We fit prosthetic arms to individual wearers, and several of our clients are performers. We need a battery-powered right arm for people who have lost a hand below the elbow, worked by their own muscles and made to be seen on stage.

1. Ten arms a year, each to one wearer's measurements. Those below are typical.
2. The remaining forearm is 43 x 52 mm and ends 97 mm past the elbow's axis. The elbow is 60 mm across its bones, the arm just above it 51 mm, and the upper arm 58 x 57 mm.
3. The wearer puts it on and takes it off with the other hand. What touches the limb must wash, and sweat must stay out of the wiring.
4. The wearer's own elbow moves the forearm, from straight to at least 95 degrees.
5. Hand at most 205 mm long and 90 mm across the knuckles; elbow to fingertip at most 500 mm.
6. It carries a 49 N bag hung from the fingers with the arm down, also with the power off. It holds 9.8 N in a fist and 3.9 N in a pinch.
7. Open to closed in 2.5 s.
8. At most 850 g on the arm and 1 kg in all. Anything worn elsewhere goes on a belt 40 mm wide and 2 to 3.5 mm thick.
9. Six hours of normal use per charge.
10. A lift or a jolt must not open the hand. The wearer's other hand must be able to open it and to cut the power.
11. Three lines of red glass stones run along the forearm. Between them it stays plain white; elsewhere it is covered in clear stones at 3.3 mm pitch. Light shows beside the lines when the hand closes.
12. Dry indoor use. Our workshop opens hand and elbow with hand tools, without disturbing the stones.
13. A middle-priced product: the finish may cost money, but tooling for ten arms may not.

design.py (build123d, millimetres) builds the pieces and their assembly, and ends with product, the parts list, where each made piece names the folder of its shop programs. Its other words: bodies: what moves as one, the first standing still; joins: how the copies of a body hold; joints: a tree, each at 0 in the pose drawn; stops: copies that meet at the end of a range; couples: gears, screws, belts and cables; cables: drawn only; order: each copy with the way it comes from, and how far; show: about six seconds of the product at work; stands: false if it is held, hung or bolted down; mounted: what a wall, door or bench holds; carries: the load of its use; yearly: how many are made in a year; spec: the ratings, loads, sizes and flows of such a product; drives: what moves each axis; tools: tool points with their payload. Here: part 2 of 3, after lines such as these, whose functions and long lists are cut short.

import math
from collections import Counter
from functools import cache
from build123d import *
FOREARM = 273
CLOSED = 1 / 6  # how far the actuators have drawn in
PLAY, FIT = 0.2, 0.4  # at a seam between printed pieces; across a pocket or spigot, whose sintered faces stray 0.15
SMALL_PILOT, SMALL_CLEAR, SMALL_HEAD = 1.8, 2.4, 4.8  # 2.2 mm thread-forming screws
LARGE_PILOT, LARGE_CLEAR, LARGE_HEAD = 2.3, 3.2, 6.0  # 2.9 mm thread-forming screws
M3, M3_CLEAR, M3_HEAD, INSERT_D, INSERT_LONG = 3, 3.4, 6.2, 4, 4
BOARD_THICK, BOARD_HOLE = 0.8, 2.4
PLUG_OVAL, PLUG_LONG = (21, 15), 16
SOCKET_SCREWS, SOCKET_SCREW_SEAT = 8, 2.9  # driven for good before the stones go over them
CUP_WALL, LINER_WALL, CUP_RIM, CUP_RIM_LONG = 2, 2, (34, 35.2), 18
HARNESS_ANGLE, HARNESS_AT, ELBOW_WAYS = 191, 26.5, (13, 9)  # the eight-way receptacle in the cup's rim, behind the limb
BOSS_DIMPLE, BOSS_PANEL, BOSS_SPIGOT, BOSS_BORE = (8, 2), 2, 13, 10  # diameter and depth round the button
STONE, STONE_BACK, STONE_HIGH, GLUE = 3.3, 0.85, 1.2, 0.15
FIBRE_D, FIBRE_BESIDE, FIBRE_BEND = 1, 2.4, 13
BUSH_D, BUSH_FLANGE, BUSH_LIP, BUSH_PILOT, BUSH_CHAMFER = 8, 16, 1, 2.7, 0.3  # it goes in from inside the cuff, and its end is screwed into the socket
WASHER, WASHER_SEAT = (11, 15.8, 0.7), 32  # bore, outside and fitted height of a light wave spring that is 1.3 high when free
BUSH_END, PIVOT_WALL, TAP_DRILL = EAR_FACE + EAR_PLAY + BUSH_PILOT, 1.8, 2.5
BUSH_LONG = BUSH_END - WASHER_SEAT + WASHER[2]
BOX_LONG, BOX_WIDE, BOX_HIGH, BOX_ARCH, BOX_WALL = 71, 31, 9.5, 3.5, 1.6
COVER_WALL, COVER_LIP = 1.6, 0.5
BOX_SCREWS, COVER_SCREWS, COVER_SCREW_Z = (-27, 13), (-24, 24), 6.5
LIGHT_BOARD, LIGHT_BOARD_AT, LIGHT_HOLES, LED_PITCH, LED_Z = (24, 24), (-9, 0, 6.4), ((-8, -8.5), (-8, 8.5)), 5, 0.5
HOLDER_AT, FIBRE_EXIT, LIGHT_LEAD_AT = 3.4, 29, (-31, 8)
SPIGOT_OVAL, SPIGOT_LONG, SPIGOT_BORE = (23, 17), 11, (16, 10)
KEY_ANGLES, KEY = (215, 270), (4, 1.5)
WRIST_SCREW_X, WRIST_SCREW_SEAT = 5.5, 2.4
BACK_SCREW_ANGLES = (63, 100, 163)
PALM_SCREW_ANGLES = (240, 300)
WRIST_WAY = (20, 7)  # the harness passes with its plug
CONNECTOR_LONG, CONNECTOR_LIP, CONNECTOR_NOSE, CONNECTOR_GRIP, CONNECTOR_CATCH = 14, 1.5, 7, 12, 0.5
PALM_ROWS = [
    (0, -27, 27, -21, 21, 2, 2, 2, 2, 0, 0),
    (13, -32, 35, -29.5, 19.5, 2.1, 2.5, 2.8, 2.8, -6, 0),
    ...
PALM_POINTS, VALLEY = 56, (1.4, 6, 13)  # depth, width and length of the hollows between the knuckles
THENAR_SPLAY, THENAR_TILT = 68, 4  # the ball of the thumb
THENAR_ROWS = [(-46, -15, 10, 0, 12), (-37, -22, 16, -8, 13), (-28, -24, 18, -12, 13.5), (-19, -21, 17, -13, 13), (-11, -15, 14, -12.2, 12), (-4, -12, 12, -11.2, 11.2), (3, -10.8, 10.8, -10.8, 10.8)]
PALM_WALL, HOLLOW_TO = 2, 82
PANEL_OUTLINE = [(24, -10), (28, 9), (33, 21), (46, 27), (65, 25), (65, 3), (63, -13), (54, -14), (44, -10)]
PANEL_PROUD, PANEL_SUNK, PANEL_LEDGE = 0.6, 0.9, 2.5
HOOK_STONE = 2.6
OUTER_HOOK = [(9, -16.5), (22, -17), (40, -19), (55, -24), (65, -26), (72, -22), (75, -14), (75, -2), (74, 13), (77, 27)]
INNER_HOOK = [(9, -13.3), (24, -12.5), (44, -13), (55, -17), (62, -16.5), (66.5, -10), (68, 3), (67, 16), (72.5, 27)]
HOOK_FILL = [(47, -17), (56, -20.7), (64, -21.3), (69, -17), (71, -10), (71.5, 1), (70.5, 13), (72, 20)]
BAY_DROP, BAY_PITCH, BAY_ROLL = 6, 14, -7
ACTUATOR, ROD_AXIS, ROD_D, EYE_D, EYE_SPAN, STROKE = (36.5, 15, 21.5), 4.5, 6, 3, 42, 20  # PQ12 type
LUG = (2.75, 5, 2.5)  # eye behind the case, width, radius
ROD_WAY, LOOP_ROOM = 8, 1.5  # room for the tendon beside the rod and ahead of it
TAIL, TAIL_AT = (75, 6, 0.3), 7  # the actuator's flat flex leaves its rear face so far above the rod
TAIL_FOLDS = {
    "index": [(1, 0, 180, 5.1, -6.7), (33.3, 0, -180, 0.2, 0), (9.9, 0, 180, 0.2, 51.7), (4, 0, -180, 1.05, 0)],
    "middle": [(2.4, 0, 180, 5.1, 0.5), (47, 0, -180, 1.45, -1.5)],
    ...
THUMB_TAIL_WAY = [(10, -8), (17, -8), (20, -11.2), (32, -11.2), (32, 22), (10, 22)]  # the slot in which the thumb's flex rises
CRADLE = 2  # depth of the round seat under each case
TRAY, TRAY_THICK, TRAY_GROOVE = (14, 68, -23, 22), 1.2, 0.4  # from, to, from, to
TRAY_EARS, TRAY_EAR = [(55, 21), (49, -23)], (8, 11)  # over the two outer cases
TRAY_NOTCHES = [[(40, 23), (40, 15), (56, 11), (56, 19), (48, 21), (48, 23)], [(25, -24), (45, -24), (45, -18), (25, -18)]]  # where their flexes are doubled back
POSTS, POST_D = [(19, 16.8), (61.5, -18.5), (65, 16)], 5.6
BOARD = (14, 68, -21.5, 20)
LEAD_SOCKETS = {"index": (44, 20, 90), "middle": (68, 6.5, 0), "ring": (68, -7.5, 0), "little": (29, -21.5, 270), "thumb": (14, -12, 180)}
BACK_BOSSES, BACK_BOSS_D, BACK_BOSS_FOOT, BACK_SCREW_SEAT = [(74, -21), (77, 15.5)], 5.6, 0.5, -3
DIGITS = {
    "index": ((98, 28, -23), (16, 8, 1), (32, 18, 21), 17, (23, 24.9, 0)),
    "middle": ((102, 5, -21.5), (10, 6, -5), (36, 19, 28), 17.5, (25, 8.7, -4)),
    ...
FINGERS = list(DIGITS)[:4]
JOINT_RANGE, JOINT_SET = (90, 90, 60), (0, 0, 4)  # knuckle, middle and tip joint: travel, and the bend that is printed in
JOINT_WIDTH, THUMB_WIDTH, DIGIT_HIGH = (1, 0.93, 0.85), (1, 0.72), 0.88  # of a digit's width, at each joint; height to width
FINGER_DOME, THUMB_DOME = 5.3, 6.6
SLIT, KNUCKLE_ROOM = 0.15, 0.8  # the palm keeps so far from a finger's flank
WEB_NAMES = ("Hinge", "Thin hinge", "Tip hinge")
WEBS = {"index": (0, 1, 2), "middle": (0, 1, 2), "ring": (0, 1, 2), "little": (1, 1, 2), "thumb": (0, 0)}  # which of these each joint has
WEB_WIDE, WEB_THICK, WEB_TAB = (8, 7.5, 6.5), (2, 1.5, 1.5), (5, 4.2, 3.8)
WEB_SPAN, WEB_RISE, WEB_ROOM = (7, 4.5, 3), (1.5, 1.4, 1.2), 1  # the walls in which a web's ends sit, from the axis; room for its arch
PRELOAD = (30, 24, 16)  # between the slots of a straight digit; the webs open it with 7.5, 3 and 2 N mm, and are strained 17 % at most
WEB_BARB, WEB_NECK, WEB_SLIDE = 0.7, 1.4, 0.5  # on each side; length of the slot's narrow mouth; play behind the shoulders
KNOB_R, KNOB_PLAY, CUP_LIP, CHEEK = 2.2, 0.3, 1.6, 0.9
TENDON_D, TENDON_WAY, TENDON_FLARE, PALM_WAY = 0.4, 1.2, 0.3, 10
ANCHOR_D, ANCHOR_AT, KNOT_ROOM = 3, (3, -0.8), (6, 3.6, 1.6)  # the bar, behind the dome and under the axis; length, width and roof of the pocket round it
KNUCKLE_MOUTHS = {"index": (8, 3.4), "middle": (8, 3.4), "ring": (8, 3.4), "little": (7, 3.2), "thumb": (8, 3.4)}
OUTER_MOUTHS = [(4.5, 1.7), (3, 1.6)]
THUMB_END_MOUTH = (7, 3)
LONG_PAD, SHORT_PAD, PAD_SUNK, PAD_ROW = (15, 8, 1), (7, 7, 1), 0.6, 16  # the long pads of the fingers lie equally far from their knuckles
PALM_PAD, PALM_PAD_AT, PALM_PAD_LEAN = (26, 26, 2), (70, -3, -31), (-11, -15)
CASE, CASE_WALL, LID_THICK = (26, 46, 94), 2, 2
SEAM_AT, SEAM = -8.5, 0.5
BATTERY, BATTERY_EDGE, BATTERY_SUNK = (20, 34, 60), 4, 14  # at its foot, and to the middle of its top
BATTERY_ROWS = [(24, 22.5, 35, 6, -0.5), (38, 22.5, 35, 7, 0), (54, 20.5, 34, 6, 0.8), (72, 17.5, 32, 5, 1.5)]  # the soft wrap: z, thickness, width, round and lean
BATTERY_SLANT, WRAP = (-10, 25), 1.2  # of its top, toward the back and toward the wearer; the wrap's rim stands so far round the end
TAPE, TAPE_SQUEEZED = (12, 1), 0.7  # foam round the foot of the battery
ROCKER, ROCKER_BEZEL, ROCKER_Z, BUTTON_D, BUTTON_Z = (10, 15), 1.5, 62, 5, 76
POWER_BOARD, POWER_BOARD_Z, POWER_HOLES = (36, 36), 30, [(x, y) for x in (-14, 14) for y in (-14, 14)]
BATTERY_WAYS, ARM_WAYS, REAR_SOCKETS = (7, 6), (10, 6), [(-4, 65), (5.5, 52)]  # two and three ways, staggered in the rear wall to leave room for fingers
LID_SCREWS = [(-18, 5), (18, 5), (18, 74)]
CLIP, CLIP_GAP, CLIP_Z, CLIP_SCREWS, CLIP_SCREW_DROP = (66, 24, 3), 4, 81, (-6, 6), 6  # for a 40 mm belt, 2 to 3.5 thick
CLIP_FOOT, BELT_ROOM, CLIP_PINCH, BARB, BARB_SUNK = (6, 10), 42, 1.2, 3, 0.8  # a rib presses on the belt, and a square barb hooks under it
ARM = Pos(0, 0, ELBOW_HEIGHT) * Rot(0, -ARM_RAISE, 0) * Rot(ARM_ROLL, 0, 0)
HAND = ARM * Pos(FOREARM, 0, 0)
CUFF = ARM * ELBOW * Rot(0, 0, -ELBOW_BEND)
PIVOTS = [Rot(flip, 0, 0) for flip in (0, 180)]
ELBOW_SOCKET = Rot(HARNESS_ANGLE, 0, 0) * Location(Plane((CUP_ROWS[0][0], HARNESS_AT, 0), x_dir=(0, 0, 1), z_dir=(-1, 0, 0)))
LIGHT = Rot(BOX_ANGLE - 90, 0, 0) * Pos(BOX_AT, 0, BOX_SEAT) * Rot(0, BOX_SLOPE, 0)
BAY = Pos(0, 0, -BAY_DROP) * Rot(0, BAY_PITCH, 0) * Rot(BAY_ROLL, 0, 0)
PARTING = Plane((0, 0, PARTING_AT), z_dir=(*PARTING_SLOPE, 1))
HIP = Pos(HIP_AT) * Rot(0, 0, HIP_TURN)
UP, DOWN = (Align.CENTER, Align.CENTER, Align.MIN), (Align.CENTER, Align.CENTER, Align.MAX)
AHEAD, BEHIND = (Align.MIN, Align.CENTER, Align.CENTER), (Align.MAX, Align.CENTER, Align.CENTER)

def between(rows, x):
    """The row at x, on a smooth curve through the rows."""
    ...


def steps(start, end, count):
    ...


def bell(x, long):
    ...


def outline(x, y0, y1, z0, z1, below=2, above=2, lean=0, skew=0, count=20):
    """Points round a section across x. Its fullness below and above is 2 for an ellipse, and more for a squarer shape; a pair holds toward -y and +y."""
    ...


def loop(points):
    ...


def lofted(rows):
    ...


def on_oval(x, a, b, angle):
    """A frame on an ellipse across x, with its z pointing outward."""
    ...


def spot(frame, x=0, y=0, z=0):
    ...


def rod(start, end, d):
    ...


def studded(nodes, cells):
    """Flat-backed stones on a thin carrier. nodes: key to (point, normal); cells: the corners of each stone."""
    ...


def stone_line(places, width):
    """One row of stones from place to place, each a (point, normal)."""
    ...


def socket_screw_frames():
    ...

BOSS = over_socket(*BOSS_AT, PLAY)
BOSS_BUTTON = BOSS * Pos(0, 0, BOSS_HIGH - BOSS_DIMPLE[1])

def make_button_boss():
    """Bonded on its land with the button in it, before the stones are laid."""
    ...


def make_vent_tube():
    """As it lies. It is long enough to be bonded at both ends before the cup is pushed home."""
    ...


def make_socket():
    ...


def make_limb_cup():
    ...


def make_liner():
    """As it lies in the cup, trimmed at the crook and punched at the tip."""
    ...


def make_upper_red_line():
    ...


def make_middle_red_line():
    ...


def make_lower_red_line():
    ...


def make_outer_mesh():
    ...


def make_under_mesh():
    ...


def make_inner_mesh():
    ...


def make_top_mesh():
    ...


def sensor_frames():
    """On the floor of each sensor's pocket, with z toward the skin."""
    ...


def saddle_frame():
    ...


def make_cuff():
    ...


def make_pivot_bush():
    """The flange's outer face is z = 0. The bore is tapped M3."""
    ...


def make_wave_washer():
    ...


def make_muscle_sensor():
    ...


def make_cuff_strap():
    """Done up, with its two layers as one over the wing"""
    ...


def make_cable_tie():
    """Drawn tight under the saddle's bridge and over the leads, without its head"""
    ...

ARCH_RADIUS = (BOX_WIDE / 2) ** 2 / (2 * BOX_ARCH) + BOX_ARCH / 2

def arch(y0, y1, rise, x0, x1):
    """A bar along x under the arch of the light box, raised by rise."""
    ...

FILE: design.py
def cover_screw_frames():
    return [Pos(x, -BOX_WIDE / 2, COVER_SCREW_Z) * Rot(90, 0, 0) for x in COVER_SCREWS]


def light_board_frames():
    return [Pos(LIGHT_BOARD_AT) * Pos(hole) for hole in LIGHT_HOLES]


LED_YS = [LED_PITCH * (k - 1.5) for k in range(4)]
LED_HEIGHT = LIGHT_BOARD_AT[2] + BOARD_THICK + LED_Z


def make_light_box():
    with BuildPart() as box:
        add(arch(-BOX_WIDE / 2, BOX_WIDE / 2, 0, -BOX_LONG / 2, BOX_LONG / 2))
        with Locations((0, 0, BOX_WALL)):
            Box(BOX_LONG - 2 * BOX_WALL, BOX_WIDE - 2 * BOX_WALL, 20, align=UP, mode=Mode.SUBTRACT)
        # the wall that holds the fibres in front of the LEDs
        with Locations((HOLDER_AT + 1.5, 0)):
            Box(3, BOX_WIDE, BOX_HIGH, align=UP)
        add([rod((HOLDER_AT, y, LED_HEIGHT), (HOLDER_AT + 3, y, LED_HEIGHT), FIBRE_D + 0.5) for y in LED_YS], mode=Mode.SUBTRACT)
        with Locations(*light_board_frames()):
            Cylinder(2.4, LIGHT_BOARD_AT[2], align=DOWN)
            Cylinder(SMALL_PILOT / 2, LIGHT_BOARD_AT[2], align=DOWN, mode=Mode.SUBTRACT)
        with Locations([(x, -BOX_WIDE / 2, 0) for x in COVER_SCREWS]):
            Box(5.4, 6.5, BOX_HIGH, align=(Align.CENTER, Align.MIN, Align.MIN))
        with Locations(*cover_screw_frames()):
            Cylinder(SMALL_PILOT / 2, 6.5, align=DOWN, mode=Mode.SUBTRACT)
        with Locations([(x, 0, 0) for x in BOX_SCREWS]):
            Cylinder(SMALL_CLEAR / 2, 2 * BOX_WALL, mode=Mode.SUBTRACT)
        with Locations((FIBRE_EXIT, 0)):
            Box(9, 18, 2 * BOX_WALL, mode=Mode.SUBTRACT)
        with Locations(LIGHT_LEAD_AT):
            Cylinder(2.5, 2 * BOX_WALL, mode=Mode.SUBTRACT)
    return box.part


def make_box_cover():
    with BuildPart() as cover:
        add(arch(-BOX_WIDE / 2 - COVER_WALL, BOX_WIDE / 2 + COVER_LIP, COVER_WALL, -BOX_LONG / 2 - COVER_WALL, BOX_LONG / 2 + COVER_LIP))
        add(arch(-BOX_WIDE / 2, BOX_WIDE, 0, -BOX_LONG / 2 - PLAY / 2, BOX_LONG), mode=Mode.SUBTRACT)
        with Locations(*cover_screw_frames()):
            Cylinder(SMALL_CLEAR / 2, COVER_WALL, align=UP, mode=Mode.SUBTRACT)
    return cover.part


def make_cover_mesh():
    """Clear stones on the arch of the cover. They come off with it, and leave the screws in its side free."""
    radius, middle = ARCH_RADIUS + COVER_WALL, (COVER_LIP - COVER_WALL) / 2
    long, wide = (int((size + COVER_WALL + COVER_LIP) / STONE) for size in (BOX_LONG, BOX_WIDE))
    nodes = {}
    for i in range(long + 1):
        for j in range(wide + 1):
            turn = (middle + (j - wide / 2) * STONE) / radius
            normal = Vector(0, math.sin(turn), math.cos(turn))
            centre = Vector(middle + (i - long / 2) * STONE, 0, BOX_HIGH + BOX_ARCH - ARCH_RADIUS)
            nodes[i, j] = (centre + normal * radius, normal)
    return studded(nodes, [[(i, j), (i + 1, j), (i + 1, j + 1), (i, j + 1)] for i in range(long) for j in range(wide)])


def make_light_board():
    with BuildPart() as board:
        with BuildSketch():
            RectangleRounded(*LIGHT_BOARD, 1)
            with Locations(*LIGHT_HOLES):
                Circle(BOARD_HOLE / 2, mode=Mode.SUBTRACT)
        extrude(amount=BOARD_THICK)
    return board.part


# ================================================================ wrist
def wrist_screw_frames(angles=BACK_SCREW_ANGLES + PALM_SCREW_ANGLES):
    return [on_oval(WRIST_SCREW_X, *SPIGOT_OVAL, angle) for angle in angles]


def make_wrist_adaptor():
    with BuildPart() as adaptor:
        for oval, length in ((PLUG_OVAL, -PLUG_LONG), (SPIGOT_OVAL, SPIGOT_LONG)):
            with BuildSketch(Plane.YZ):
                Ellipse(*oval)
            extrude(amount=length)
        chamfer([adaptor.edges().sort_by(Axis.X)[k] for k in (0, -1)], 0.6)
        with Locations(*[on_oval(0, *SPIGOT_OVAL, angle) for angle in KEY_ANGLES]):
            Box(SPIGOT_LONG - 1, KEY[0], 2 * KEY[1], align=AHEAD)
        with BuildSketch(Plane.YZ.offset(-2)):
            Ellipse(*SPIGOT_BORE)
        extrude(amount=SPIGOT_LONG + 2, mode=Mode.SUBTRACT)
        with BuildSketch(Plane.YZ):
            SlotOverall(*WRIST_WAY)
        extrude(amount=-PLUG_LONG, mode=Mode.SUBTRACT)
        with Locations(*[Pos(-FOREARM, 0, 0) * frame for frame in socket_screw_frames()]):
            Cylinder(LARGE_PILOT / 2, 18, mode=Mode.SUBTRACT)
        with Locations(*wrist_screw_frames()):
            Cylinder(INSERT_D / 2, 11, mode=Mode.SUBTRACT)
    return adaptor.part


def receptacle(wide, high, wall):
    """A snap-in panel receptacle with its flange on z = 0, and a window for the plug's detent."""
    with BuildPart() as housing:
        Box(wide, high, CONNECTOR_LONG, align=DOWN)
        Box(wide + 2 * CONNECTOR_LIP, high, CONNECTOR_LIP, align=UP)
        with Locations((0, 0, CONNECTOR_LIP)):
            Box(wide - 2, high - 2, CONNECTOR_NOSE, align=DOWN, mode=Mode.SUBTRACT)
            with Locations((0, high / 2, -CONNECTOR_NOSE / 2)):
                Box(3, 3, CONNECTOR_NOSE / 2, align=DOWN, mode=Mode.SUBTRACT)
        with BuildSketch(Plane.XZ):  # the catches behind the wall
            with Locations([(side * wide / 2, -wall) for side in (1, -1)]):
                Polygon((0.7, 0), (-0.7, 0), (0, -5), align=None)
        extrude(amount=1.5, both=True)
    return housing.part


def plug(wide, high):
    """Its shoulder is z = 0."""
    with BuildPart() as housing:
        Box(wide, high, CONNECTOR_GRIP, align=UP)
        Box(wide - 2.1, high - 2.1, CONNECTOR_NOSE, align=DOWN)
        with BuildSketch(Plane.YZ):  # the detent, with a ramp each way
            side, neck = high / 2 - 1.05, -CONNECTOR_NOSE / 2
            Polygon((side, neck), (side, 0.5 - CONNECTOR_NOSE), (side + CONNECTOR_CATCH, neck - 0.7), align=None)
        extrude(amount=1.3, both=True)
    return housing.part


def make_elbow_receptacle():
    return receptacle(*ELBOW_WAYS, CUP_WALL)


def make_elbow_plug():
    return plug(*ELBOW_WAYS)


# ================================================================ digits
def knuckle(digit):
    at, (splay, tilt, roll), *_ = DIGITS[digit]
    return Pos(at) * Rot(0, 0, splay) * Rot(0, tilt, 0) * Rot(roll, 0, 0)


def far_joint(digit, k):
    return Pos(DIGITS[digit][2][k], 0, 0)


def digit_frames(digit):
    """For each joint, in the hand: the frame of its hinge and that of the segment which it carries."""
    frame, frames = knuckle(digit), []
    for k in range(len(DIGITS[digit][2])):
        half = Rot(0, (JOINT_SET[k] + JOINT_RANGE[k] * CLOSED) / 2, 0)
        frames.append((frame * half, frame * half * half))
        frame = frame * half * half * far_joint(digit, k)
    return frames


def is_distal(digit, k):
    return k == len(DIGITS[digit][2]) - 1


def near_end(k):
    return Rot(0, -JOINT_SET[k] / 2, 0)


def far_end(digit, k):
    return far_joint(digit, k) * Rot(0, JOINT_SET[k + 1] / 2, 0)


def dome(digit):
    return THUMB_DOME if digit == "thumb" else FINGER_DOME


def anchor_frame(digit):
    """In the middle of the bar round which the tendon is tied, in the distal segment."""
    return Pos(DIGITS[digit][2][-1] - dome(digit) - ANCHOR_AT[0], 0, ANCHOR_AT[1])


def tendon_mouth(digit, k, side):
    outer = [THUMB_END_MOUTH] if digit == "thumb" else OUTER_MOUTHS
    reach, depth = outer[k - 1] if k else KNUCKLE_MOUTHS[digit]
    return side * reach, 0, -depth


def tendon_way(digit, k):
    """Where the tendon enters segment k, and where it leaves it or comes into the pocket of its knot."""
    entry = spot(near_end(k), *tendon_mouth(digit, k, 1))
    if is_distal(digit, k):
        return entry, spot(anchor_frame(digit), -KNOT_ROOM[0] / 2, 0, -ANCHOR_D / 2 - TENDON_D)
    return entry, spot(far_end(digit, k), *tendon_mouth(digit, k + 1, -1))


def inward(mouth, other):
    """A frame at one mouth of a tendon's way, with z into it."""
    return Location(Plane(mouth, z_dir=other - mouth))


def girth(digit, joint):
    """Half width and half height."""
    half = DIGITS[digit][3] * (THUMB_WIDTH if digit == "thumb" else JOINT_WIDTH)[joint] / 2
    return half, half * DIGIT_HIGH


def girth_at(digit, k, x):
    """Along segment k. A distal segment tapers to its dome."""
    length, near = DIGITS[digit][2][k], girth(digit, k)
    far, end = ((dome(digit),) * 2, length - dome(digit)) if is_distal(digit, k) else (girth(digit, k + 1), length)
    return [a + (b - a) * min(max(x / end, 0), 1) for a, b in zip(near, far)]


def digit_row(x, half, high, share=1.0, fullness=2.5):
    return x, -half * share, half * share, -high * share, high * share, fullness, fullness


def pad_size(digit, k):
    return LONG_PAD if k == 0 and digit != "little" else SHORT_PAD


def pad_frame(digit, k):
    """On the floor of a pad's seat, between the notches or over the knot, with z out of the palm side."""
    length, near = DIGITS[digit][2][k], girth(digit, k)[1]
    if is_distal(digit, k):
        x = anchor_frame(digit).position.X
    elif k:
        x = (near + length - WEB_SPAN[2]) / 2
    else:
        x = length / 2 if digit == "thumb" else min(length / 2, PAD_ROW)
    high = girth_at(digit, k, x)[1]
    return Pos(x, 0, PAD_SUNK - high) * Rot(0, -math.degrees(math.atan((near - high) / x)), 0) * Rot(180, 0, 0)


def notch(joint, side, lane=(-30, 30), deep=16, reach=30):
    """All that lies across a joint from the piece on that side: a slit on the back, and a notch that shuts at full curl."""
    slope = math.tan(math.radians(JOINT_RANGE[joint] / 2 + 1))
    with BuildPart() as gap:
        with BuildSketch(Plane.XZ.offset(-lane[1])):
            corners = [(SLIT, reach), (SLIT, 0), (SLIT + deep * slope, -deep), (-reach, -deep), (-reach, reach)]
            Polygon(*[(side * x, z) for x, z in corners][::-side], align=None)
        extrude(amount=lane[1] - lane[0])
    return gap.part


def on_flanks(joint, inner, outer, start=0, arc=360, play=0, reach=14):
    """Part of a ring round a joint's axis, outside each cheek. Angles count from ahead toward the palm."""
    cheek = (WEB_WIDE[joint] + FIT) / 2 + CHEEK + play
    with BuildPart() as rings:
        with BuildSketch(Plane.XY.rotated((0, start, 0))):
            with Locations([(inner, side * (cheek + reach) / 2) for side in (1, -1)]):
                Rectangle(outer - inner, reach - cheek, align=(Align.MIN, Align.CENTER))
        revolve(axis=Axis.Y, revolution_arc=arc)
    return rings.part


def web_seat(joint, side):
    """Room for half a web and its tendon between the cheeks, and the slot with a lead-in and two shoulders that takes its end."""
    span, rise, half, tab = WEB_SPAN[joint], WEB_RISE[joint], (WEB_THICK[joint] + PLAY) / 2, WEB_TAB[joint]
    floor = [(0, -1.5 * half), (half, -half), (tab, -half)]  # eased where the web bends over its lip
    roof = [(tab, half), (0.4, half), (-0.6, half + 0.4)]
    slot = Pos(side * span, rise) * Rot(0, 0, 90 - side * (90 + PRELOAD[joint] / 2))
    with BuildPart() as seat:
        with BuildSketch(Plane.XZ):
            with Locations((0, rise + WEB_THICK[joint] / 2 + WEB_ROOM)):
                Rectangle(2 * span, 14, align=(Align.CENTER, Align.MAX))
            with Locations(slot):
                Polygon(*[(x, side * z) for x, z in (*floor, *roof)][::side], align=None)
        extrude(amount=(WEB_WIDE[joint] + FIT) / 2, both=True)
        with BuildSketch(Plane.XZ), Locations(slot * Pos(WEB_NECK, 0)):
            Rectangle(tab - WEB_NECK, 2 * half, align=AHEAD[:2])
        extrude(amount=WEB_WIDE[joint] / 2 + WEB_BARB + PLAY / 2, both=True)
    return seat.part


def knob_end(joint):
    """What is cut from the near end of a segment: it keeps its two knobs, and clears the lips that swing under them."""
    travel = JOINT_RANGE[joint]
    with BuildPart() as gap:
        add(notch(joint, 1))
        add(on_flanks(joint, KNOB_R, KNOB_R + CUP_LIP + 2 * KNOB_PLAY, 86 - travel, travel + 8))
        add(on_flanks(joint, 0, KNOB_R, play=PLAY), mode=Mode.SUBTRACT)
        add(web_seat(joint, 1))
    return gap.part


def cup_end(joint, deep=16, lane=(-30, 30), reach=14):
    """What is cut from the piece that carries a segment: it keeps a lip under each cup."""
    with BuildPart() as gap:
        add(notch(joint, -1, lane, deep))
        add(on_flanks(joint, KNOB_R, KNOB_R + KNOB_PLAY + CUP_LIP, 90, 90, PLAY, reach), mode=Mode.SUBTRACT)
        add([on_flanks(joint, 0, KNOB_R + KNOB_PLAY, reach=reach + CUP_LIP), web_seat(joint, -1)])
    return gap.part


def segment_rows(digit, k):
    length, start = DIGITS[digit][2][k], -KNOB_R - 0.4
    if not is_distal(digit, k):
        shares = zip(steps(start, length + 1.5, 5), (0.97, 1, 1, 1, 1, 0.99), (2.6, 2.5, 2.5, 2.5, 2.6, 2.8))
        return [digit_row(x, *girth_at(digit, k, x), share, fullness) for x, share, fullness in shares]
    radius = dome(digit)
    neck = length - radius
    shank = [digit_row(x, *girth_at(digit, k, x), 1, 2.6 - 0.3 * max(x, 0) / neck) for x in steps(start, neck, round((neck - start) / 2))]
    return shank + [digit_row(neck + radius * math.sin(turn), radius, radius, math.cos(turn), 2 + 0.3 * math.cos(turn) ** 2) for turn in steps(0, math.radians(82), 4)[1:]]


def segment(digit, k):
    """Segment k of a digit, with its own joint at the origin."""
    entry, leave = tendon_way(digit, k)
    with BuildPart() as piece:
        add(lofted(segment_rows(digit, k)))
        add(knob_end(WEBS[digit][k]).moved(near_end(k)), mode=Mode.SUBTRACT)
        if is_distal(digit, k):  # the knot's pocket, which the pad shuts
            long, wide, roof = KNOT_ROOM
            with Locations(anchor_frame(digit)):
                with Locations((0, 0, ANCHOR_D / 2 + roof)):
                    Box(long, wide, 3 * dome(digit), align=DOWN, mode=Mode.SUBTRACT)
                Cylinder(ANCHOR_D / 2, wide, rotation=(90, 0, 0))
        else:
            add(cup_end(WEBS[digit][k + 1]).moved(far_end(digit, k)), mode=Mode.SUBTRACT)
        long, wide, thick = pad_size(digit, k)
        with Locations(pad_frame(digit, k)):  # a short pad's seat between two joints runs out into their notches
            Box(long + FIT if long == LONG_PAD[0] or is_distal(digit, k) else 2 * long, wide + FIT, 3 * thick, align=UP, mode=Mode.SUBTRACT)
        add([tendon_bore((leave - entry).length / 2).moved(inward(*ends)) for ends in ((entry, leave), (leave, entry))], mode=Mode.SUBTRACT)
        if k == 0:
            add(tendon_gate(digit, 1), mode=Mode.SUBTRACT)
    return piece.part


def tendon_bore(long):
    """From a flared mouth along z."""
    bore, mouth = TENDON_WAY / 2, TENDON_WAY / 2 + TENDON_FLARE
    with BuildPart() as way:
        with BuildSketch(Plane.XZ):
            Polygon((0, -2 * TENDON_FLARE), (mouth, -2 * TENDON_FLARE), (mouth, 0), (bore, TENDON_FLARE), (bore, long), (0, long), align=None)
        revolve(axis=Axis.Z)
    return way.part


def tendon_gate(digit, side):
    """The slot ahead of a knuckle's sunk mouth, in which the tendon swings as the finger curls."""
    x, _, z = tendon_mouth(digit, 0, side)
    wide = TENDON_WAY + 2 * (TENDON_FLARE + KNOB_PLAY)
    with BuildPart() as gate:
        with Locations((x / 2, 0, z + wide / 2)):
            Box(abs(x), wide, 8, align=DOWN)
    return gate.part


def make_index_proximal():
    return segment("index", 0)


def make_index_intermediate():
    return segment("index", 1)


def make_index_distal():
    return segment("index", 2)


def make_middle_proximal():
    return segment("middle", 0)


def make_middle_intermediate():
    return segment("middle", 1)


def make_middle_distal():
    return segment("middle", 2)


def make_ring_proximal():
    return segment("ring", 0)


def make_ring_intermediate():
    return segment("ring", 1)


def make_ring_distal():
    return segment("ring", 2)


def make_little_proximal():
    return segment("little", 0)


def make_little_intermediate():
    return segment("little", 1)


def make_little_distal():
    return segment("little", 2)


def make_thumb_proximal():
    return segment("thumb", 0)


def make_thumb_distal():
    return segment("thumb", 1)


def web_frame(digit, k):
    """In the joint's frame."""
    kind = WEBS[digit][k]
    slot = Rot(0, JOINT_RANGE[k] * CLOSED / 2, 0) * Pos(WEB_SPAN[kind], 0, WEB_RISE[kind]) * Rot(0, PRELOAD[kind] / 2, 0)
    return Pos(0, 0, spot(slot, WEB_TAB[kind] / 2).Z - WEB_THICK[kind] / 2)


def web_outline(joint):
    """Its corners, counter-clockwise."""
    half, shoulder, end = WEB_WIDE[joint] / 2, WEB_SPAN[joint] + WEB_NECK + WEB_SLIDE, WEB_SPAN[joint] + WEB_TAB[joint] - PLAY / 2
    flank = [(shoulder, half), (shoulder, half + WEB_BARB), (shoulder + WEB_BARB, half + WEB_BARB), (end, half - PLAY)]
    head = [(x, -y) for x, y in flank] + flank[::-1]
    return head + [(-x, -y) for x, y in head]


def web(joint):
    with BuildPart() as strip:
        with BuildSketch():
            Polygon(*web_outline(joint), align=None)
        extrude(amount=WEB_THICK[joint])
    return strip.part


def make_hinge():
    return web(0)


def make_thin_hinge():
    return web(1)


def make_tip_hinge():
    return web(2)


def pad_radius(size):
    return min(size[:2]) / 4


def pad(size):
    with BuildPart() as piece:
        with BuildSketch():
            RectangleRounded(*size[:2], pad_radius(size))
        extrude(amount=size[2])
    return piece.part


def make_long_pad():
    return pad(LONG_PAD)


def make_short_pad():
    return pad(SHORT_PAD)


def make_palm_pad():
    return pad(PALM_PAD)


# ================================================================ hand
def actuator_frame(digit):
    """On the rod's axis at the rear of the case, in the hand. The thumb's actuator lies flat under the other four."""
    x, y, yaw = DIGITS[digit][4]
    if digit == "thumb":
        return BAY * Pos(x, y, -ACTUATOR[1] / 2 - PLAY) * Rot(0, 0, yaw) * Rot(90, 0, 0)
    return BAY * Pos(x, y, ROD_AXIS) * Rot(0, 0, yaw)


EYE_OUT = EYE_SPAN - LUG[0] + STROKE
EYE_NOW = EYE_OUT - STROKE * CLOSED
ROD_WAY_END = EYE_OUT + LUG[2] + LOOP_ROOM
THUMB_FAIRLEAD = spot(actuator_frame("thumb"), ROD_WAY_END)
TRAY_AT = ACTUATOR[2] + PLAY / 2
PALM_PAD_FRAME = Pos(PALM_PAD_AT) * Rot(0, PALM_PAD_LEAN[1], 0) * Rot(180 + PALM_PAD_LEAN[0], 0, 0)


def make_actuator_case():
    long, wide, high = ACTUATOR
    with BuildPart() as case:
        with BuildSketch(Plane.YZ):
            with Locations((0, high / 2 - ROD_AXIS)):
                RectangleRounded(wide, high, 4)
        extrude(amount=long)
        with BuildSketch(Plane.XZ):
            SlotCenterPoint((0, 0), (-LUG[0], 0), 2 * LUG[2])
            with Locations((-LUG[0], 0)):
                Circle(EYE_D / 2, mode=Mode.SUBTRACT)
        extrude(amount=LUG[1] / 2, both=True)
        add(rod((4, 0, 0), (long, 0, 0), ROD_D + 0.1), mode=Mode.SUBTRACT)
    return case.part


def make_actuator_rod():
    """The eye is at the origin."""
    with BuildPart() as pusher:
        add(rod((LUG[2], 0, 0), (4 + STROKE - EYE_OUT, 0, 0), ROD_D))
        chamfer(pusher.edges().sort_by(Axis.X)[-1], 0.8)
        add(rod((0, -ROD_D, 0), (0, ROD_D, 0), EYE_D), mode=Mode.SUBTRACT)
    return pusher.part


def tail_folds(digit, aside=0):
    """Frames along a line of an actuator's flat flex: where it leaves the case, and then through each fold. Its contacts face -z."""
    frame = actuator_frame(digit) * Pos(0, 0, TAIL_AT) * Rot(0, 0, 180)
    folds = [[frame * Pos(0, aside)]]
    for run, twist, angle, radius, skew in TAIL_FOLDS[digit]:
        marks = [frame * Pos(run * t, 0) * Rot(twist * t, 0, 0) * Pos(0, aside) for t in (0.25, 0.5, 0.75) if twist]
        crease = frame * Pos(run, 0) * Rot(twist, 0, 0) * Rot(0, 0, skew)
        roll, slant = math.copysign(radius, angle), math.tan(math.radians(skew))
        for t in (0, 0.5, 1):
            frame = crease * Pos(0, -roll * math.radians(angle * t) * slant, roll) * Rot(0, -angle * t, 0) * Pos(0, 0, -roll) * Rot(0, 0, -skew)
            marks.append(frame * Pos(-aside * slant, aside))
        folds.append(marks)
    return folds


def actuator_room(digit):
    """Pocket for the case, its lug and its rod, open toward the back of the hand. Its front wall takes the tendon's pull, so the lug needs no pin."""
    long, wide, high = ACTUATOR
    flat = digit == "thumb"
    y0, y1, floor = (ROD_AXIS - high, ROD_AXIS, wide / 2) if flat else (-wide / 2, wide / 2, ROD_AXIS)
    with BuildPart() as room:
        with Locations(((long - FIT) / 2, (y0 + y1) / 2, -floor)):
            Box(long + FIT, y1 - y0 + FIT, 30, align=UP)
        fillet(room.edges().filter_by(Axis.X).group_by(Axis.Z)[0], 3.8)
        with BuildSketch(Plane.YZ.offset(-LUG[0] - LUG[2] - FIT)):
            with Locations((0, 10)):
                SlotCenterToCenter(20, ROD_WAY, rotation=90)
        extrude(amount=EYE_NOW + LUG[0] + 2 * (LUG[2] + FIT))
        add(rod((long, 0, 0), (ROD_WAY_END, 0, 0), ROD_WAY))
        if flat:  # its flex goes round the lug and along the case
            with BuildSketch(Plane.XY.offset(-TAIL[1] / 2 - FIT)):
                Polygon((9, 0), (9, 7), (-7, 7), (-7, -4), (-3, -TAIL_AT - 1.5), (0, -TAIL_AT - 1.5), align=None)
            extrude(amount=30)
    return room.part.moved(actuator_frame(digit) * Rot(-90 * flat, 0, 0))


def motor_bay():
    """One pocket over the cradles of the four cases, which stand too close for walls between them."""
    frames, half = [BAY.inverse() * actuator_frame(digit) for digit in FINGERS], ACTUATOR[1] / 2 + 0.3
    fronts = [spot(frame, ACTUATOR[0], y) for frame in frames for y in (half, -half)]
    rears = [spot(frame, -FIT, y) for frame in frames for y in (half, -half)]
    with BuildPart() as bay:
        with BuildSketch(Plane(BAY).offset(CRADLE)):
            Polygon(*[(corner.X, corner.Y) for corner in fronts[::-1] + rears], align=None)
        extrude(amount=30)
    return bay.part


def palm_way(digit):
    """At the knuckle's mouth of the tendon's straight way through the palm, with z toward the rod's eye when it is drawn in, or toward the thumb's fairlead."""
    aim = THUMB_FAIRLEAD if digit == "thumb" else spot(actuator_frame(digit), EYE_OUT - STROKE)
    return inward(spot(knuckle(digit), *tendon_mouth(digit, 0, -1)), aim)


def palm_outline(x):
    """Points round the skin, which sinks a little between the knuckles."""
    row, (deep, wide, long) = between(PALM_ROWS, x), VALLEY
    gaps = [(Vector(DIGITS[a][0]) + Vector(DIGITS[b][0])) / 2 for a, b in zip(FINGERS, FINGERS[1:])]
    sink = lambda p: sum(deep * bell(p.Y - gap.Y, wide) * bell(min(p.X - gap.X, 0), long) for gap in gaps if p.Z > gap.Z)
    return [p - Vector(0, 0, sink(p)) for p in outline(*row[:5], row[5:7], row[7:9], *row[9:], PALM_POINTS)]


def palm_section(x, inset):
    """Its points move within the section, so far that they lie inset under the skin."""
    here, behind, ahead = (palm_outline(x + step) for step in (0, -1, 1))
    across, points = Vector(1, -between(PALM_ROWS, x)[-1] / 100, 0).normalized(), []
    for point, before, after, a, b in zip(here, here[-1:] + here, here[1:] + here[:1], behind, ahead):
        in_section, normal = ((after - before).cross(along).normalized() for along in (across, b - a))
        points.append(point + in_section * (inset / in_section.dot(normal)))
    return loop(points)


@cache
def palm_body(inset=0.0, start=0, end=PALM_ROWS[-1][0]):
    """The skin from the wrist to the fingers, or a face so far within it."""
    return Solid.make_loft([palm_section(x, inset) for x in steps(start, end, round((end - start) / 7))])

def knuckle_lane(digit):
    """Across a knuckle's notch. It stops beside the finger where the next knuckle stands further forward."""
    half = girth(digit, 0)[0]
    return {"index": (-half - 4, 20), "middle": (-20, half + 4)}.get(digit, (-20, half + KNUCKLE_ROOM))


@cache
def hand_skin():
    """One skin from the wrist to the slits of the four knuckles."""
    with BuildPart() as skin:
        add(palm_body())
        for digit in FINGERS:
            add(cup_end(WEBS[digit][0], 16, knuckle_lane(digit), girth(digit, 0)[0] + KNUCKLE_ROOM).moved(knuckle(digit)), mode=Mode.SUBTRACT)
        with BuildSketch(Plane.YZ):
            Ellipse(*(half + FIT / 2 for half in SPIGOT_OVAL))
        extrude(amount=SPIGOT_LONG + 1, mode=Mode.SUBTRACT)
    return skin.part


def panel_zone(shrink=0):
    with BuildPart() as zone:
        with BuildSketch(Plane.XY.offset(-8)) as plan:
            Polygon(*PANEL_OUTLINE[::-1], align=None)
            fillet(plan.vertices(), 6)
            if shrink:
                offset(amount=-shrink)
        extrude(amount=40)
    return zone.part


def make_palm():
    thenar = lofted(THENAR_ROWS).moved(Pos(DIGITS["thumb"][0]) * Rot(0, 0, THENAR_SPLAY) * Rot(0, THENAR_TILT, 0))
    with BuildPart() as palm:
        add([hand_skin(), thenar.cut(cup_end(0, deep=30).moved(knuckle("thumb")))])
        split(bisect_by=PARTING, keep=Keep.BOTTOM)
        add([motor_bay(), *(actuator_room(digit) for digit in DIGITS)], mode=Mode.SUBTRACT)
        add(web_seat(WEBS["thumb"][0], -1).moved(knuckle("thumb")), mode=Mode.SUBTRACT)
        add([tendon_bore(PALM_WAY).moved(palm_way(digit)) for digit in DIGITS], mode=Mode.SUBTRACT)
        for mouth in (palm_way("thumb"), inward(THUMB_FAIRLEAD, palm_way("thumb").position)):  # this way slants to both its walls, so its flares are sunk
            add(tendon_bore(TENDON_WAY).moved(mouth * Pos(0, 0, TENDON_FLARE)), mode=Mode.SUBTRACT)
        add([tendon_gate(digit, -1).moved(knuckle(digit)) for digit in DIGITS], mode=Mode.SUBTRACT)
        for digit in FINGERS:  # the cover is the roof over each knuckle's web
            with Locations(knuckle(digit)):
                Box(2 * WEB_SPAN[WEBS[digit][0]], WEB_WIDE[WEBS[digit][0]] + FIT, 10, align=UP, mode=Mode.SUBTRACT)
        with BuildSketch(Plane(PALM_PAD_FRAME)):
            RectangleRounded(PALM_PAD[0] + FIT, PALM_PAD[1] + FIT, pad_radius(PALM_PAD))
        extrude(amount=10, mode=Mode.SUBTRACT)
        with BuildSketch(BAY * Pos(0, LEAD_SOCKETS["thumb"][1]) * Location(Plane.XZ)):
            Polygon(*THUMB_TAIL_WAY, align=None)
        extrude(amount=TAIL[1] * 0.75, both=True, mode=Mode.SUBTRACT)
        with Locations(BAY), Locations(*POSTS):
            Cylinder(POST_D / 2, TRAY_AT, align=UP)
            with Locations((0, 0, TRAY_AT)):
                Cylinder(SMALL_PILOT / 2, 9, align=DOWN, mode=Mode.SUBTRACT)
        with Locations(BAY), Locations(*BACK_BOSSES):
            with Locations((0, 0, BACK_BOSS_FOOT)):
                Cylinder(BACK_BOSS_D / 2 + PLAY, 20, align=UP, mode=Mode.SUBTRACT)
            Cylinder(SMALL_CLEAR / 2, 10, mode=Mode.SUBTRACT)
            with Locations((0, 0, BACK_SCREW_SEAT)):
                Cylinder(SMALL_HEAD / 2, 20, align=DOWN, mode=Mode.SUBTRACT)
        with Locations(*[on_oval(0, *SPIGOT_OVAL, angle) for angle in KEY_ANGLES]):
            Box(SPIGOT_LONG, KEY[0] + FIT, 2 * KEY[1] + FIT, align=AHEAD, mode=Mode.SUBTRACT)
        with Locations(*wrist_screw_frames(PALM_SCREW_ANGLES)), Locations((0, 0, WRIST_SCREW_SEAT)):
            Cylinder(M3_HEAD / 2, 12, align=UP, mode=Mode.SUBTRACT)
            Cylinder(M3_CLEAR / 2, 4, align=DOWN, mode=Mode.SUBTRACT)
    return palm.part


def make_back_cover():
    with BuildPart() as cover:
        add(hand_skin())
        split(bisect_by=PARTING, keep=Keep.TOP)
        add(palm_body(PALM_WALL, SPIGOT_LONG, HOLLOW_TO), mode=Mode.SUBTRACT)
        # open below the spigot's middle, so that the cover lifts off while the hand stays on
        with BuildSketch(Plane.YZ):
            Rectangle(2 * SPIGOT_OVAL[0] + PLAY, 30, rotation=BAY_ROLL, align=(Align.CENTER, Align.MAX))
        extrude(amount=SPIGOT_LONG + 1, mode=Mode.SUBTRACT)
        with Locations(BAY), Locations(*BACK_BOSSES), Locations((0, 0, BACK_BOSS_FOOT)):
            boss = Cylinder(BACK_BOSS_D / 2, 40, align=UP, mode=Mode.PRIVATE)
        add(boss & palm_body(PALM_WALL / 2, SPIGOT_LONG, 90))
        with Locations(BAY), Locations(*BACK_BOSSES):
            Cylinder(SMALL_PILOT / 2, 8, align=UP, mode=Mode.SUBTRACT)
        add(panel_zone(-PLAY).cut(palm_body(PANEL_SUNK + GLUE, SPIGOT_LONG, HOLLOW_TO)), mode=Mode.SUBTRACT)
        add(panel_zone(PANEL_LEDGE), mode=Mode.SUBTRACT)
        with Locations(*wrist_screw_frames(BACK_SCREW_ANGLES)), Locations((0, 0, WRIST_SCREW_SEAT)):
            Cylinder(M3_HEAD / 2, 12, align=UP, mode=Mode.SUBTRACT)
            Cylinder(M3_CLEAR / 2, 4, align=DOWN, mode=Mode.SUBTRACT)
    return cover.part


def make_back_panel():
    with BuildPart() as panel:
        add(panel_zone())
        add(palm_body(-PANEL_PROUD, SPIGOT_LONG, HOLLOW_TO), mode=Mode.INTERSECT)
        add(palm_body(PANEL_SUNK, SPIGOT_LONG, HOLLOW_TO), mode=Mode.SUBTRACT)
    return panel.part


def hook_line(plan):
    """A row of stones on the back of the hand, along a line given in plan."""
    skin = palm_body().faces().sort_by(SortBy.AREA)[-1]
    on_back = lambda p: skin.find_intersection_points(Axis((p.X, p.Y, 40), (0, 0, -1)))[0]
    flat = Edge.make_spline([Vector(point) for point in plan])
    path = Edge.make_spline([on_back(flat @ t)[0] for t in steps(0, 1, 24)])
    return stone_line([on_back(path @ t) for t in steps(0, 1, round(path.length / HOOK_STONE))], HOOK_STONE)


def make_outer_red_hook():
    return hook_line(OUTER_HOOK)


def make_inner_red_hook():
    return hook_line(INNER_HOOK)


def make_clear_hook():
    return hook_line(HOOK_FILL)


def plate(x0, x1, y0, y1, thick, radius):
    """A plate over the motors, with a hole at each post."""
    with BuildPart() as piece:
        with BuildSketch():
            with Locations(((x0 + x1) / 2, (y0 + y1) / 2)):
                RectangleRounded(x1 - x0, y1 - y0, radius)
            with Locations(*POSTS):
                Circle(BOARD_HOLE / 2, mode=Mode.SUBTRACT)
        extrude(amount=thick)
    return piece.part


def make_tray():
    """It holds the cases down, with a groove over each for its flat flex."""
    with BuildPart() as tray:
        add(plate(*TRAY, TRAY_THICK, 6))
        with BuildSketch(), Locations(*TRAY_EARS):
            RectangleRounded(*TRAY_EAR, 2)
        extrude(amount=TRAY_THICK)
        with BuildSketch():
            for outline in TRAY_NOTCHES:
                Polygon(*outline, align=None)
        extrude(amount=TRAY_THICK, mode=Mode.SUBTRACT)
        for digit in FINGERS:
            on_case = BAY.inverse() * tail_folds(digit)[1][-1]
            with Locations(Pos(0, 0, -on_case.position.Z) * on_case):
                Box(2 * (TAIL_FOLDS[digit][1][0] + 1), TAIL[1] + FIT, TRAY_GROOVE, align=DOWN, mode=Mode.SUBTRACT)
    return tray.part


def make_control_board():
    return plate(*BOARD, BOARD_THICK, 5)


# ================================================================ hip pack
CASE_BACK = -CASE[0] / 2
POWER = Pos(CASE_BACK + CASE_WALL + 5, 0, POWER_BOARD_Z) * Location(Plane.YZ)
LID = Pos(CASE[0] / 2, 0, 0) * Location(Plane.YZ)
CLIP_AT = LID * Pos(0, CLIP_Z, LID_THICK)
BATTERY_AT = Pos(0, 0, CASE[2] - BATTERY_SUNK)
FRONT = [Pos(-2, -CASE[1] / 2, z) * Rot(90, 0, 0) for z in (ROCKER_Z, BUTTON_Z)]
REAR = [Location(Plane((x, CASE[1] / 2, z), x_dir=(0, 0, 1), z_dir=(0, 1, 0))) for x, z in REAR_SOCKETS]
BATTERY_TOP = Pos(BATTERY_ROWS[-2][4], 0, BATTERY[2]) * Rot(*BATTERY_SLANT, 0)
BARB_AT = -CLIP_FOOT[1] - BELT_ROOM


def make_hip_case():
    wide, deep, high = CASE
    with BuildPart() as case:
        Box(*CASE, align=UP)
        fillet(case.edges().filter_by(Axis.X), 3)
        chamfer(case.faces().sort_by(Axis.X)[0].edges(), 0.5)
        with Locations((CASE_WALL, 0, CASE_WALL)):
            Box(wide, deep - 2 * CASE_WALL, high - BATTERY_SUNK - 2 * CASE_WALL, align=UP, mode=Mode.SUBTRACT)
        with BuildSketch(Plane(BATTERY_AT)):
            RectangleRounded(*(size + 2 * TAPE_SQUEEZED for size in BATTERY[:2]), BATTERY_EDGE + TAPE_SQUEEZED)
        extrude(amount=BATTERY_SUNK, mode=Mode.SUBTRACT)
        chamfer(case.faces().sort_by(Axis.Z)[-1].inner_wires()[0].edges(), 0.6)
        with BuildSketch(Plane.YZ.offset(SEAM_AT)), Locations((0, high / 2)):
            Rectangle(deep + 2, high + 2)
            RectangleRounded(deep - 2 * SEAM, high - 2 * SEAM, 3 - SEAM, mode=Mode.SUBTRACT)
        extrude(amount=SEAM / 2, both=True, mode=Mode.SUBTRACT)
        with Locations(POWER), Locations(*POWER_HOLES):
            Cylinder(2.6, 5, align=DOWN)
            Cylinder(SMALL_PILOT / 2, 6.2, align=DOWN, mode=Mode.SUBTRACT)
        with Locations(LID), Locations(*LID_SCREWS):
            Box(7, 7, wide - CASE_WALL, align=DOWN)
            Cylinder(SMALL_PILOT / 2, 9, align=DOWN, mode=Mode.SUBTRACT)
        with Locations(FRONT[0]):
            Box(*(size - ROCKER_BEZEL + 0.3 for size in ROCKER), 3 * CASE_WALL, mode=Mode.SUBTRACT)
        with Locations(FRONT[1]):
            Cylinder((BUTTON_D + 0.3) / 2, 3 * CASE_WALL, mode=Mode.SUBTRACT)
            with Locations((0, 0, -CASE_WALL)):  # room for the nut under the battery's pocket
                Box(10, 9, 12, align=DOWN, mode=Mode.SUBTRACT)
        for frame, ways in zip(REAR, (BATTERY_WAYS, ARM_WAYS)):
            with Locations(frame):
                Box(*(size + 0.3 for size in ways), 3 * CASE_WALL, mode=Mode.SUBTRACT)
    return case.part


def make_hip_lid():
    with BuildPart() as lid:
        with BuildSketch():
            RectangleRounded(*CASE[1:], 3, align=(Align.CENTER, Align.MIN))
            with Locations(*LID_SCREWS, *[(y, CLIP_Z - CLIP_SCREW_DROP) for y in CLIP_SCREWS]):
                Circle(SMALL_CLEAR / 2, mode=Mode.SUBTRACT)
        extrude(amount=LID_THICK)
        chamfer(lid.faces().sort_by(Axis.Z)[-1].outer_wire().edges(), 0.5)
        with Locations((0, CLIP_Z + BARB_AT - BARB / 2, LID_THICK)):
            Box(CLIP[1] + 1, BARB + 3, BARB_SUNK, align=DOWN, mode=Mode.SUBTRACT)
    return lid.part


def make_belt_clip():
    """Its foot stands on z = 0, and it hangs toward -y. A finger under its end lifts the barb off the belt."""
    long, wide, thick = CLIP
    top, throat, tip = CLIP_FOOT[0], -CLIP_FOOT[1], PLAY - BARB_SUNK
    back = [(top, 0), (top, CLIP_GAP + thick), (BARB_AT - BARB, CLIP_GAP + thick), (-long, CLIP_GAP + 2 * thick)]
    barb = [(-long, CLIP_GAP + thick), (BARB_AT - BARB, tip), (BARB_AT, tip), (BARB_AT, CLIP_GAP)]
    rib = [(BARB_AT + 2, CLIP_GAP), (BARB_AT + 5, CLIP_PINCH), (BARB_AT + 11, CLIP_GAP)]
    with BuildPart() as clip:
        with BuildSketch(Plane.YZ) as profile:
            Polygon(*back, *barb, *rib, (throat, CLIP_GAP), (throat, 0), align=None)
            fillet([profile.vertices().sort_by_distance(corner)[0] for corner in ((throat, CLIP_GAP), back[1], back[-1], barb[0], rib[1])], 1)
        extrude(amount=wide / 2, both=True)
        with Locations([(y, -CLIP_SCREW_DROP) for y in CLIP_SCREWS]):
            Cylinder(SMALL_PILOT / 2, CLIP_GAP + thick, align=UP, mode=Mode.SUBTRACT)
    return clip.part


def make_power_board():
    with BuildPart() as board:
        with BuildSketch():
            RectangleRounded(*POWER_BOARD, 2)
            with Locations(*POWER_HOLES):
                Circle(BOARD_HOLE / 2, mode=Mode.SUBTRACT)
        extrude(amount=BOARD_THICK)
    return board.part


def make_battery():
    """Three pouch cells in a soft wrap, whose open end is cut on a slant."""
    with BuildPart() as battery:
        with BuildSketch():
            RectangleRounded(*BATTERY[:2], BATTERY_EDGE)
        extrude(amount=BATTERY_SUNK)
        for z, thick, wide, edge, lean in ((BATTERY_SUNK, *BATTERY[:2], BATTERY_EDGE, 0), *BATTERY_ROWS):
            with BuildSketch(Plane.XY.offset(z)), Locations((lean, 0)):
                RectangleRounded(thick, wide, edge)
        loft()
        split(bisect_by=Plane(BATTERY_TOP), keep=Keep.BOTTOM)
        with BuildSketch(Plane(BATTERY_TOP)):
            RectangleRounded(BATTERY[0] - 3 * WRAP, BATTERY[1] - 4 * WRAP, BATTERY_EDGE + WRAP)
        extrude(amount=-WRAP, mode=Mode.SUBTRACT)
    return battery.part


def make_battery_tape():
    wide, thick = TAPE
    with BuildPart() as tape:
        with BuildSketch():
            RectangleRounded(*(size + 2 * thick for size in BATTERY[:2]), BATTERY_EDGE + thick)
            RectangleRounded(*BATTERY[:2], BATTERY_EDGE, mode=Mode.SUBTRACT)
        extrude(amount=wide)
    return tape.part


def make_main_switch():
    wide, high = ROCKER
    with BuildPart() as switch:
        Box(wide, high, 1.5, align=UP)
        Box(wide - ROCKER_BEZEL, high - ROCKER_BEZEL, 10, align=DOWN)
        with BuildSketch(Plane.YZ):  # the catches behind the wall
            side = (high - ROCKER_BEZEL) / 2
            Polygon((side + 0.7, -CASE_WALL), (-side - 0.7, -CASE_WALL), (-side, -7), (side, -7), align=None)
        extrude(amount=2, both=True)
        with BuildSketch(Plane.YZ):
            Polygon((-5.5, 1.5), (5.5, 1.5), (5.5, 4), (0, 2.6), (-5.5, 2.2), align=None)
        extrude(amount=wide / 2 - 2, both=True)
        with Locations((0, 0, -10)), GridLocations(1, 5, 1, 2):
            Box(3.6, 0.6, 5, align=DOWN)
    return switch.part


def make_battery_receptacle():
    return receptacle(*BATTERY_WAYS, CASE_WALL)


def make_battery_plug():
    return plug(*BATTERY_WAYS)


def make_arm_receptacle():
    return receptacle(*ARM_WAYS, CASE_WALL)


def make_arm_plug():
    return plug(*ARM_WAYS)


def make_open_button():
    with BuildPart() as button:
        Cylinder(BUTTON_D / 2 + 0.6, 0.8, align=UP)
        Cylinder(BUTTON_D / 2 - 0.8, 2.2, align=UP)
        Cylinder(BUTTON_D / 2, 9, align=DOWN)
    return button.part


def make_button_nut():
    with BuildPart() as nut:
        with BuildSketch():
            RegularPolygon(3.5, 6, major_radius=False)
            Circle(BUTTON_D / 2, mode=Mode.SUBTRACT)
        extrude(amount=-1.5)
    return nut.part


# ================================================================ standard parts
def screw(d, length, head_d, head_high):
    with BuildPart() as piece:
        Cylinder(head_d / 2, head_high, align=UP)
        fillet(piece.edges().sort_by(Axis.Z)[-1], head_high * 0.6)
        Cylinder(d / 2, length, align=DOWN)
        with Locations((0, 0, head_high)):
            if d == 3:
                with BuildSketch(Plane.XY.offset(head_high)):
                    RegularPolygon(1, 6, major_radius=False)
                extrude(amount=-1, mode=Mode.SUBTRACT)
            else:
                for turn in (0, 90):
                    Box(d, 0.5, 1, rotation=(0, 0, turn), align=DOWN, mode=Mode.SUBTRACT)
    return piece.part


def make_short_screw():
    return screw(2.2, 6.5, 4.2, 1.8)


def make_long_screw():
    return screw(2.2, 9.5, 4.2, 1.8)


def make_socket_screw():
    return screw(2.9, 9.5, 5.5, 2.4)


def make_wrist_screw():
    return screw(3, 6, 5.7, 1.65)


def make_pivot_screw():
    return screw(3, 8, 5.7, 1.65)


def make_insert():
    with BuildPart() as insert:
        Cylinder(INSERT_D / 2, INSERT_LONG, align=DOWN)
        Hole(1.5)
    return insert.part


# ================================================================ assembly
if __name__ == "__main__":
    case, pusher, insert = make_actuator_case(), make_actuator_rod(), make_insert()
    hinge, thin_hinge, tip_hinge = make_hinge(), make_thin_hinge(), make_tip_hinge()
    long_pad, short_pad = make_long_pad(), make_short_pad()
    washer, bush, sensor, button, button_nut = make_wave_washer(), make_pivot_bush(), make_muscle_sensor(), make_open_button(), make_button_nut()
    short_screw, long_screw, socket_screw, wrist_screw, pivot_screw = make_short_screw(), make_long_screw(), make_socket_screw(), make_wrist_screw(), make_pivot_screw()
    index, middle, ring, little, thumb = ([HAND * carried for _, carried in digit_frames(digit)] for digit in DIGITS)
    joints_of_digits = [(digit, k, HAND * pivot, HAND * carried) for digit in DIGITS for k, (pivot, carried) in enumerate(digit_frames(digit))]
    pads = [(pad_size(digit, k), carried * pad_frame(digit, k)) for digit, k, _, carried in joints_of_digits]
    webs = [(WEBS[digit][k], pivot * web_frame(digit, k)) for digit, k, pivot, _ in joints_of_digits]
    board_at = HAND * BAY * Pos(0, 0, TRAY_AT + TRAY_THICK)
    on_board, on_flange = Pos(0, 0, BOARD_THICK), Pos(0, 0, CONNECTOR_LIP)
    assembly = Compound(children=[
        CUFF * make_cuff(),  # Cuff-1
        *[CUFF * frame * sensor for frame in sensor_frames()],  # Muscle sensor
        CUFF * make_cuff_strap(),  # Cuff strap-1
        CUFF * saddle_frame() * make_cable_tie(),  # Cable tie-1
        *[CUFF * frame * Pos(0, 0, WASHER_SEAT - WASHER[2]) * washer for frame in PIVOTS],  # Wave washer
        *[CUFF * frame * Pos(0, 0, BUSH_END - BUSH_LONG - BUSH_LIP) * Rot(180, 0, 0) * bush for frame in PIVOTS],  # Pivot bush
        *[CUFF * frame * Pos(0, 0, BUSH_END + PIVOT_WALL) * pivot_screw for frame in PIVOTS],  # Pivot screw
        ARM * make_socket(),  # Socket-1
        ARM * make_limb_cup(),  # Limb cup-1
        ARM * make_liner(),  # Liner-1
        ARM * make_vent_tube(),  # Vent tube-1
        ARM * ELBOW_SOCKET * make_elbow_receptacle(),  # Elbow receptacle-1
        ARM * ELBOW_SOCKET * on_flange * make_elbow_plug(),  # Elbow plug-1
        ARM * BOSS * make_button_boss(),  # Button boss-1
        ARM * BOSS_BUTTON * button,  # Open button-1
        ARM * BOSS_BUTTON * Pos(0, 0, -BOSS_PANEL) * button_nut,  # Button nut-1
        ARM * make_upper_red_line(),  # Upper red line-1
        ARM * make_middle_red_line(),  # Middle red line-1
        ARM * make_lower_red_line(),  # Lower red line-1
        ARM * make_outer_mesh(),  # Outer mesh-1
        ARM * make_under_mesh(),  # Under mesh-1
        ARM * make_inner_mesh(),  # Inner mesh-1
        ARM * make_top_mesh(),  # Top mesh-1
        ARM * LIGHT * make_light_box(),  # Light box-1
        ARM * LIGHT * Pos(LIGHT_BOARD_AT) * make_light_board(),  # Light board-1
        ARM * LIGHT * make_box_cover(),  # Box cover-1
        ARM * LIGHT * make_cover_mesh(),  # Cover mesh-1
        *[ARM * LIGHT * Pos(x, 0, BOX_WALL) * short_screw for x in BOX_SCREWS],  # Short screw
        *[ARM * LIGHT * frame * on_board * short_screw for frame in light_board_frames()],  # Short screw
        *[ARM * LIGHT * frame * Pos(0, 0, COVER_WALL) * short_screw for frame in cover_screw_frames()],  # Short screw
        HAND * make_wrist_adaptor(),  # Wrist adaptor-1
        *[ARM * frame * Pos(0, 0, SOCKET_SCREW_SEAT) * socket_screw for frame in socket_screw_frames()],  # Socket screw
        *[HAND * frame * Pos(0, 0, -0.2) * insert for frame in wrist_screw_frames()],  # Insert
        *[HAND * frame * Pos(0, 0, WRIST_SCREW_SEAT) * wrist_screw for frame in wrist_screw_frames()],  # Wrist screw
        HAND * make_palm(),  # Palm-1
        HAND * PALM_PAD_FRAME * make_palm_pad(),  # Palm pad-1
        *[HAND * actuator_frame(digit) * case for digit in DIGITS],  # Actuator case
        *[HAND * actuator_frame(digit) * Pos(EYE_NOW, 0, 0) * pusher for digit in DIGITS],  # Actuator rod
        HAND * BAY * Pos(0, 0, TRAY_AT) * make_tray(),  # Tray-1
        board_at * make_control_board(),  # Control board-1
        *[board_at * Pos(post) * on_board * long_screw for post in POSTS],  # Long screw
        HAND * make_back_cover(),  # Back cover-1
        *[HAND * BAY * Pos(*boss, BACK_SCREW_SEAT) * Rot(180, 0, 0) * long_screw for boss in BACK_BOSSES],  # Long screw
        HAND * make_back_panel(),  # Back panel-1
        HAND * make_outer_red_hook(),  # Outer red hook-1
        HAND * make_inner_red_hook(),  # Inner red hook-1
        HAND * make_clear_hook(),  # Clear hook-1
        *[frame * hinge for kind, frame in webs if kind == 0],  # Hinge
        *[frame * thin_hinge for kind, frame in webs if kind == 1],  # Thin hinge
        *[frame * tip_hinge for kind, frame in webs if kind == 2],  # Tip hinge
        index[0] * make_index_proximal(),  # Index proximal-1
        index[1] * make_index_intermediate(),  # Index intermediate-1
        index[2] * make_index_distal(),  # Index distal-1
        middle[0] * make_middle_proximal(),  # Middle proximal-1
        middle[1] * make_middle_intermediate(),  # Middle intermediate-1
        middle[2] * make_middle_distal(),  # Middle distal-1
        ring[0] * make_ring_proximal(),  # Ring proximal-1
        ring[1] * make_ring_intermediate(),  # Ring intermediate-1
        ring[2] * make_ring_distal(),  # Ring distal-1
        little[0] * make_little_proximal(),  # Little proximal-1
        little[1] * make_little_intermediate(),  # Little intermediate-1
        little[2] * make_little_distal(),  # Little distal-1
        thumb[0] * make_thumb_proximal(),  # Thumb proximal-1
        thumb[1] * make_thumb_distal(),  # Thumb distal-1
        *[frame * long_pad for size, frame in pads if size == LONG_PAD],  # Long pad
        *[frame * short_pad for size, frame in pads if size == SHORT_PAD],  # Short pad
        HIP * make_hip_case(),  # Hip case-1
        HIP * POWER * make_power_board(),  # Power board-1
        *[HIP * POWER * Pos(hole) * on_board * short_screw for hole in POWER_HOLES],  # Short screw
        HIP * FRONT[0] * make_main_switch(),  # Main switch-1
        HIP * FRONT[1] * button,  # Open button-2
        HIP * FRONT[1] * Pos(0, 0, -CASE_WALL) * button_nut,  # Button nut-2
        HIP * REAR[0] * make_battery_receptacle(),  # Battery receptacle-1
        HIP * REAR[0] * on_flange * make_battery_plug(),  # Battery plug-1
        HIP * REAR[1] * make_arm_receptacle(),  # Arm receptacle-1
        HIP * REAR[1] * on_flange * make_arm_plug(),  # Arm plug-1
        HIP * LID * make_hip_lid(),  # Hip lid-1
        *[HIP * LID * Pos(*hole, LID_THICK) * long_screw for hole in LID_SCREWS],  # Long screw
        HIP * CLIP_AT * make_belt_clip(),  # Belt clip-1
        *[HIP * LID * Pos(y, CLIP_Z - CLIP_SCREW_DROP) * Rot(180, 0, 0) * short_screw for y in CLIP_SCREWS],  # Short screw
        HIP * BATTERY_AT * make_battery(),  # Battery-1
        HIP * BATTERY_AT * make_battery_tape(),  # Battery tape-1
    ])


# ================================================================ product
def made(name, material, finish="white plastic"):
    return {name: {"folder": name.lower().replace(" ", "_"), "material": material, "finish": finish}}


def stones(names, bought, finish):
    """Glass stones on a limp backing, drawn as they lie when glued on."""
    return {name: {"bought": bought, "material": "glass", "finish": finish, "flexible": True} for name in names}


def connector(name, ways, grams):
    halves = {"receptacle": "keyed panel receptacle", "plug": "keyed plug with friction detent"}
    return {f"{name} {half}": {"bought": f"{kind}, {ways} ways at 3 mm, 5 A", "finish": "black plastic", "grams": grams} for half, kind in halves.items()}


def segment_names(digit):
    places = ("proximal", "distal") if digit == "thumb" else ("proximal", "intermediate", "distal")
    return [f"{digit.capitalize()} {place}" for place in places]


SINTERED = ["Cuff", "Socket", "Button boss", "Limb cup", "Wrist adaptor", "Palm", "Back cover", "Back panel", "Box cover", "Hip case", *(name for digit in DIGITS for name in segment_names(digit))]
ACTUATOR_NAME = "linear actuator PQ12-100-12-P, 12 V 2.5 W, 50 N, 20 mm stroke, 100:1 gearbox, lead screw and potentiometer"
pieces = {
    **{key: piece for name in SINTERED for key, piece in made(name, "PA12").items()},
    **{key: piece for name in ("Tray", "Hip lid", "Belt clip") for key, piece in made(name, "PETG").items()},
    **made("Light box", "PETG", "#26262b plastic"),
    **{key: piece for name in WEB_NAMES for key, piece in made(name, "rubber").items()},
    **{key: piece for name in ("Long pad", "Short pad", "Palm pad") for key, piece in made(name, "rubber NBR").items()},
    **made("Pivot bush", "brass C360", "brass"),
    **{key: piece for name in ("Control board", "Light board", "Power board") for key, piece in made(name, "FR4", "green").items()},
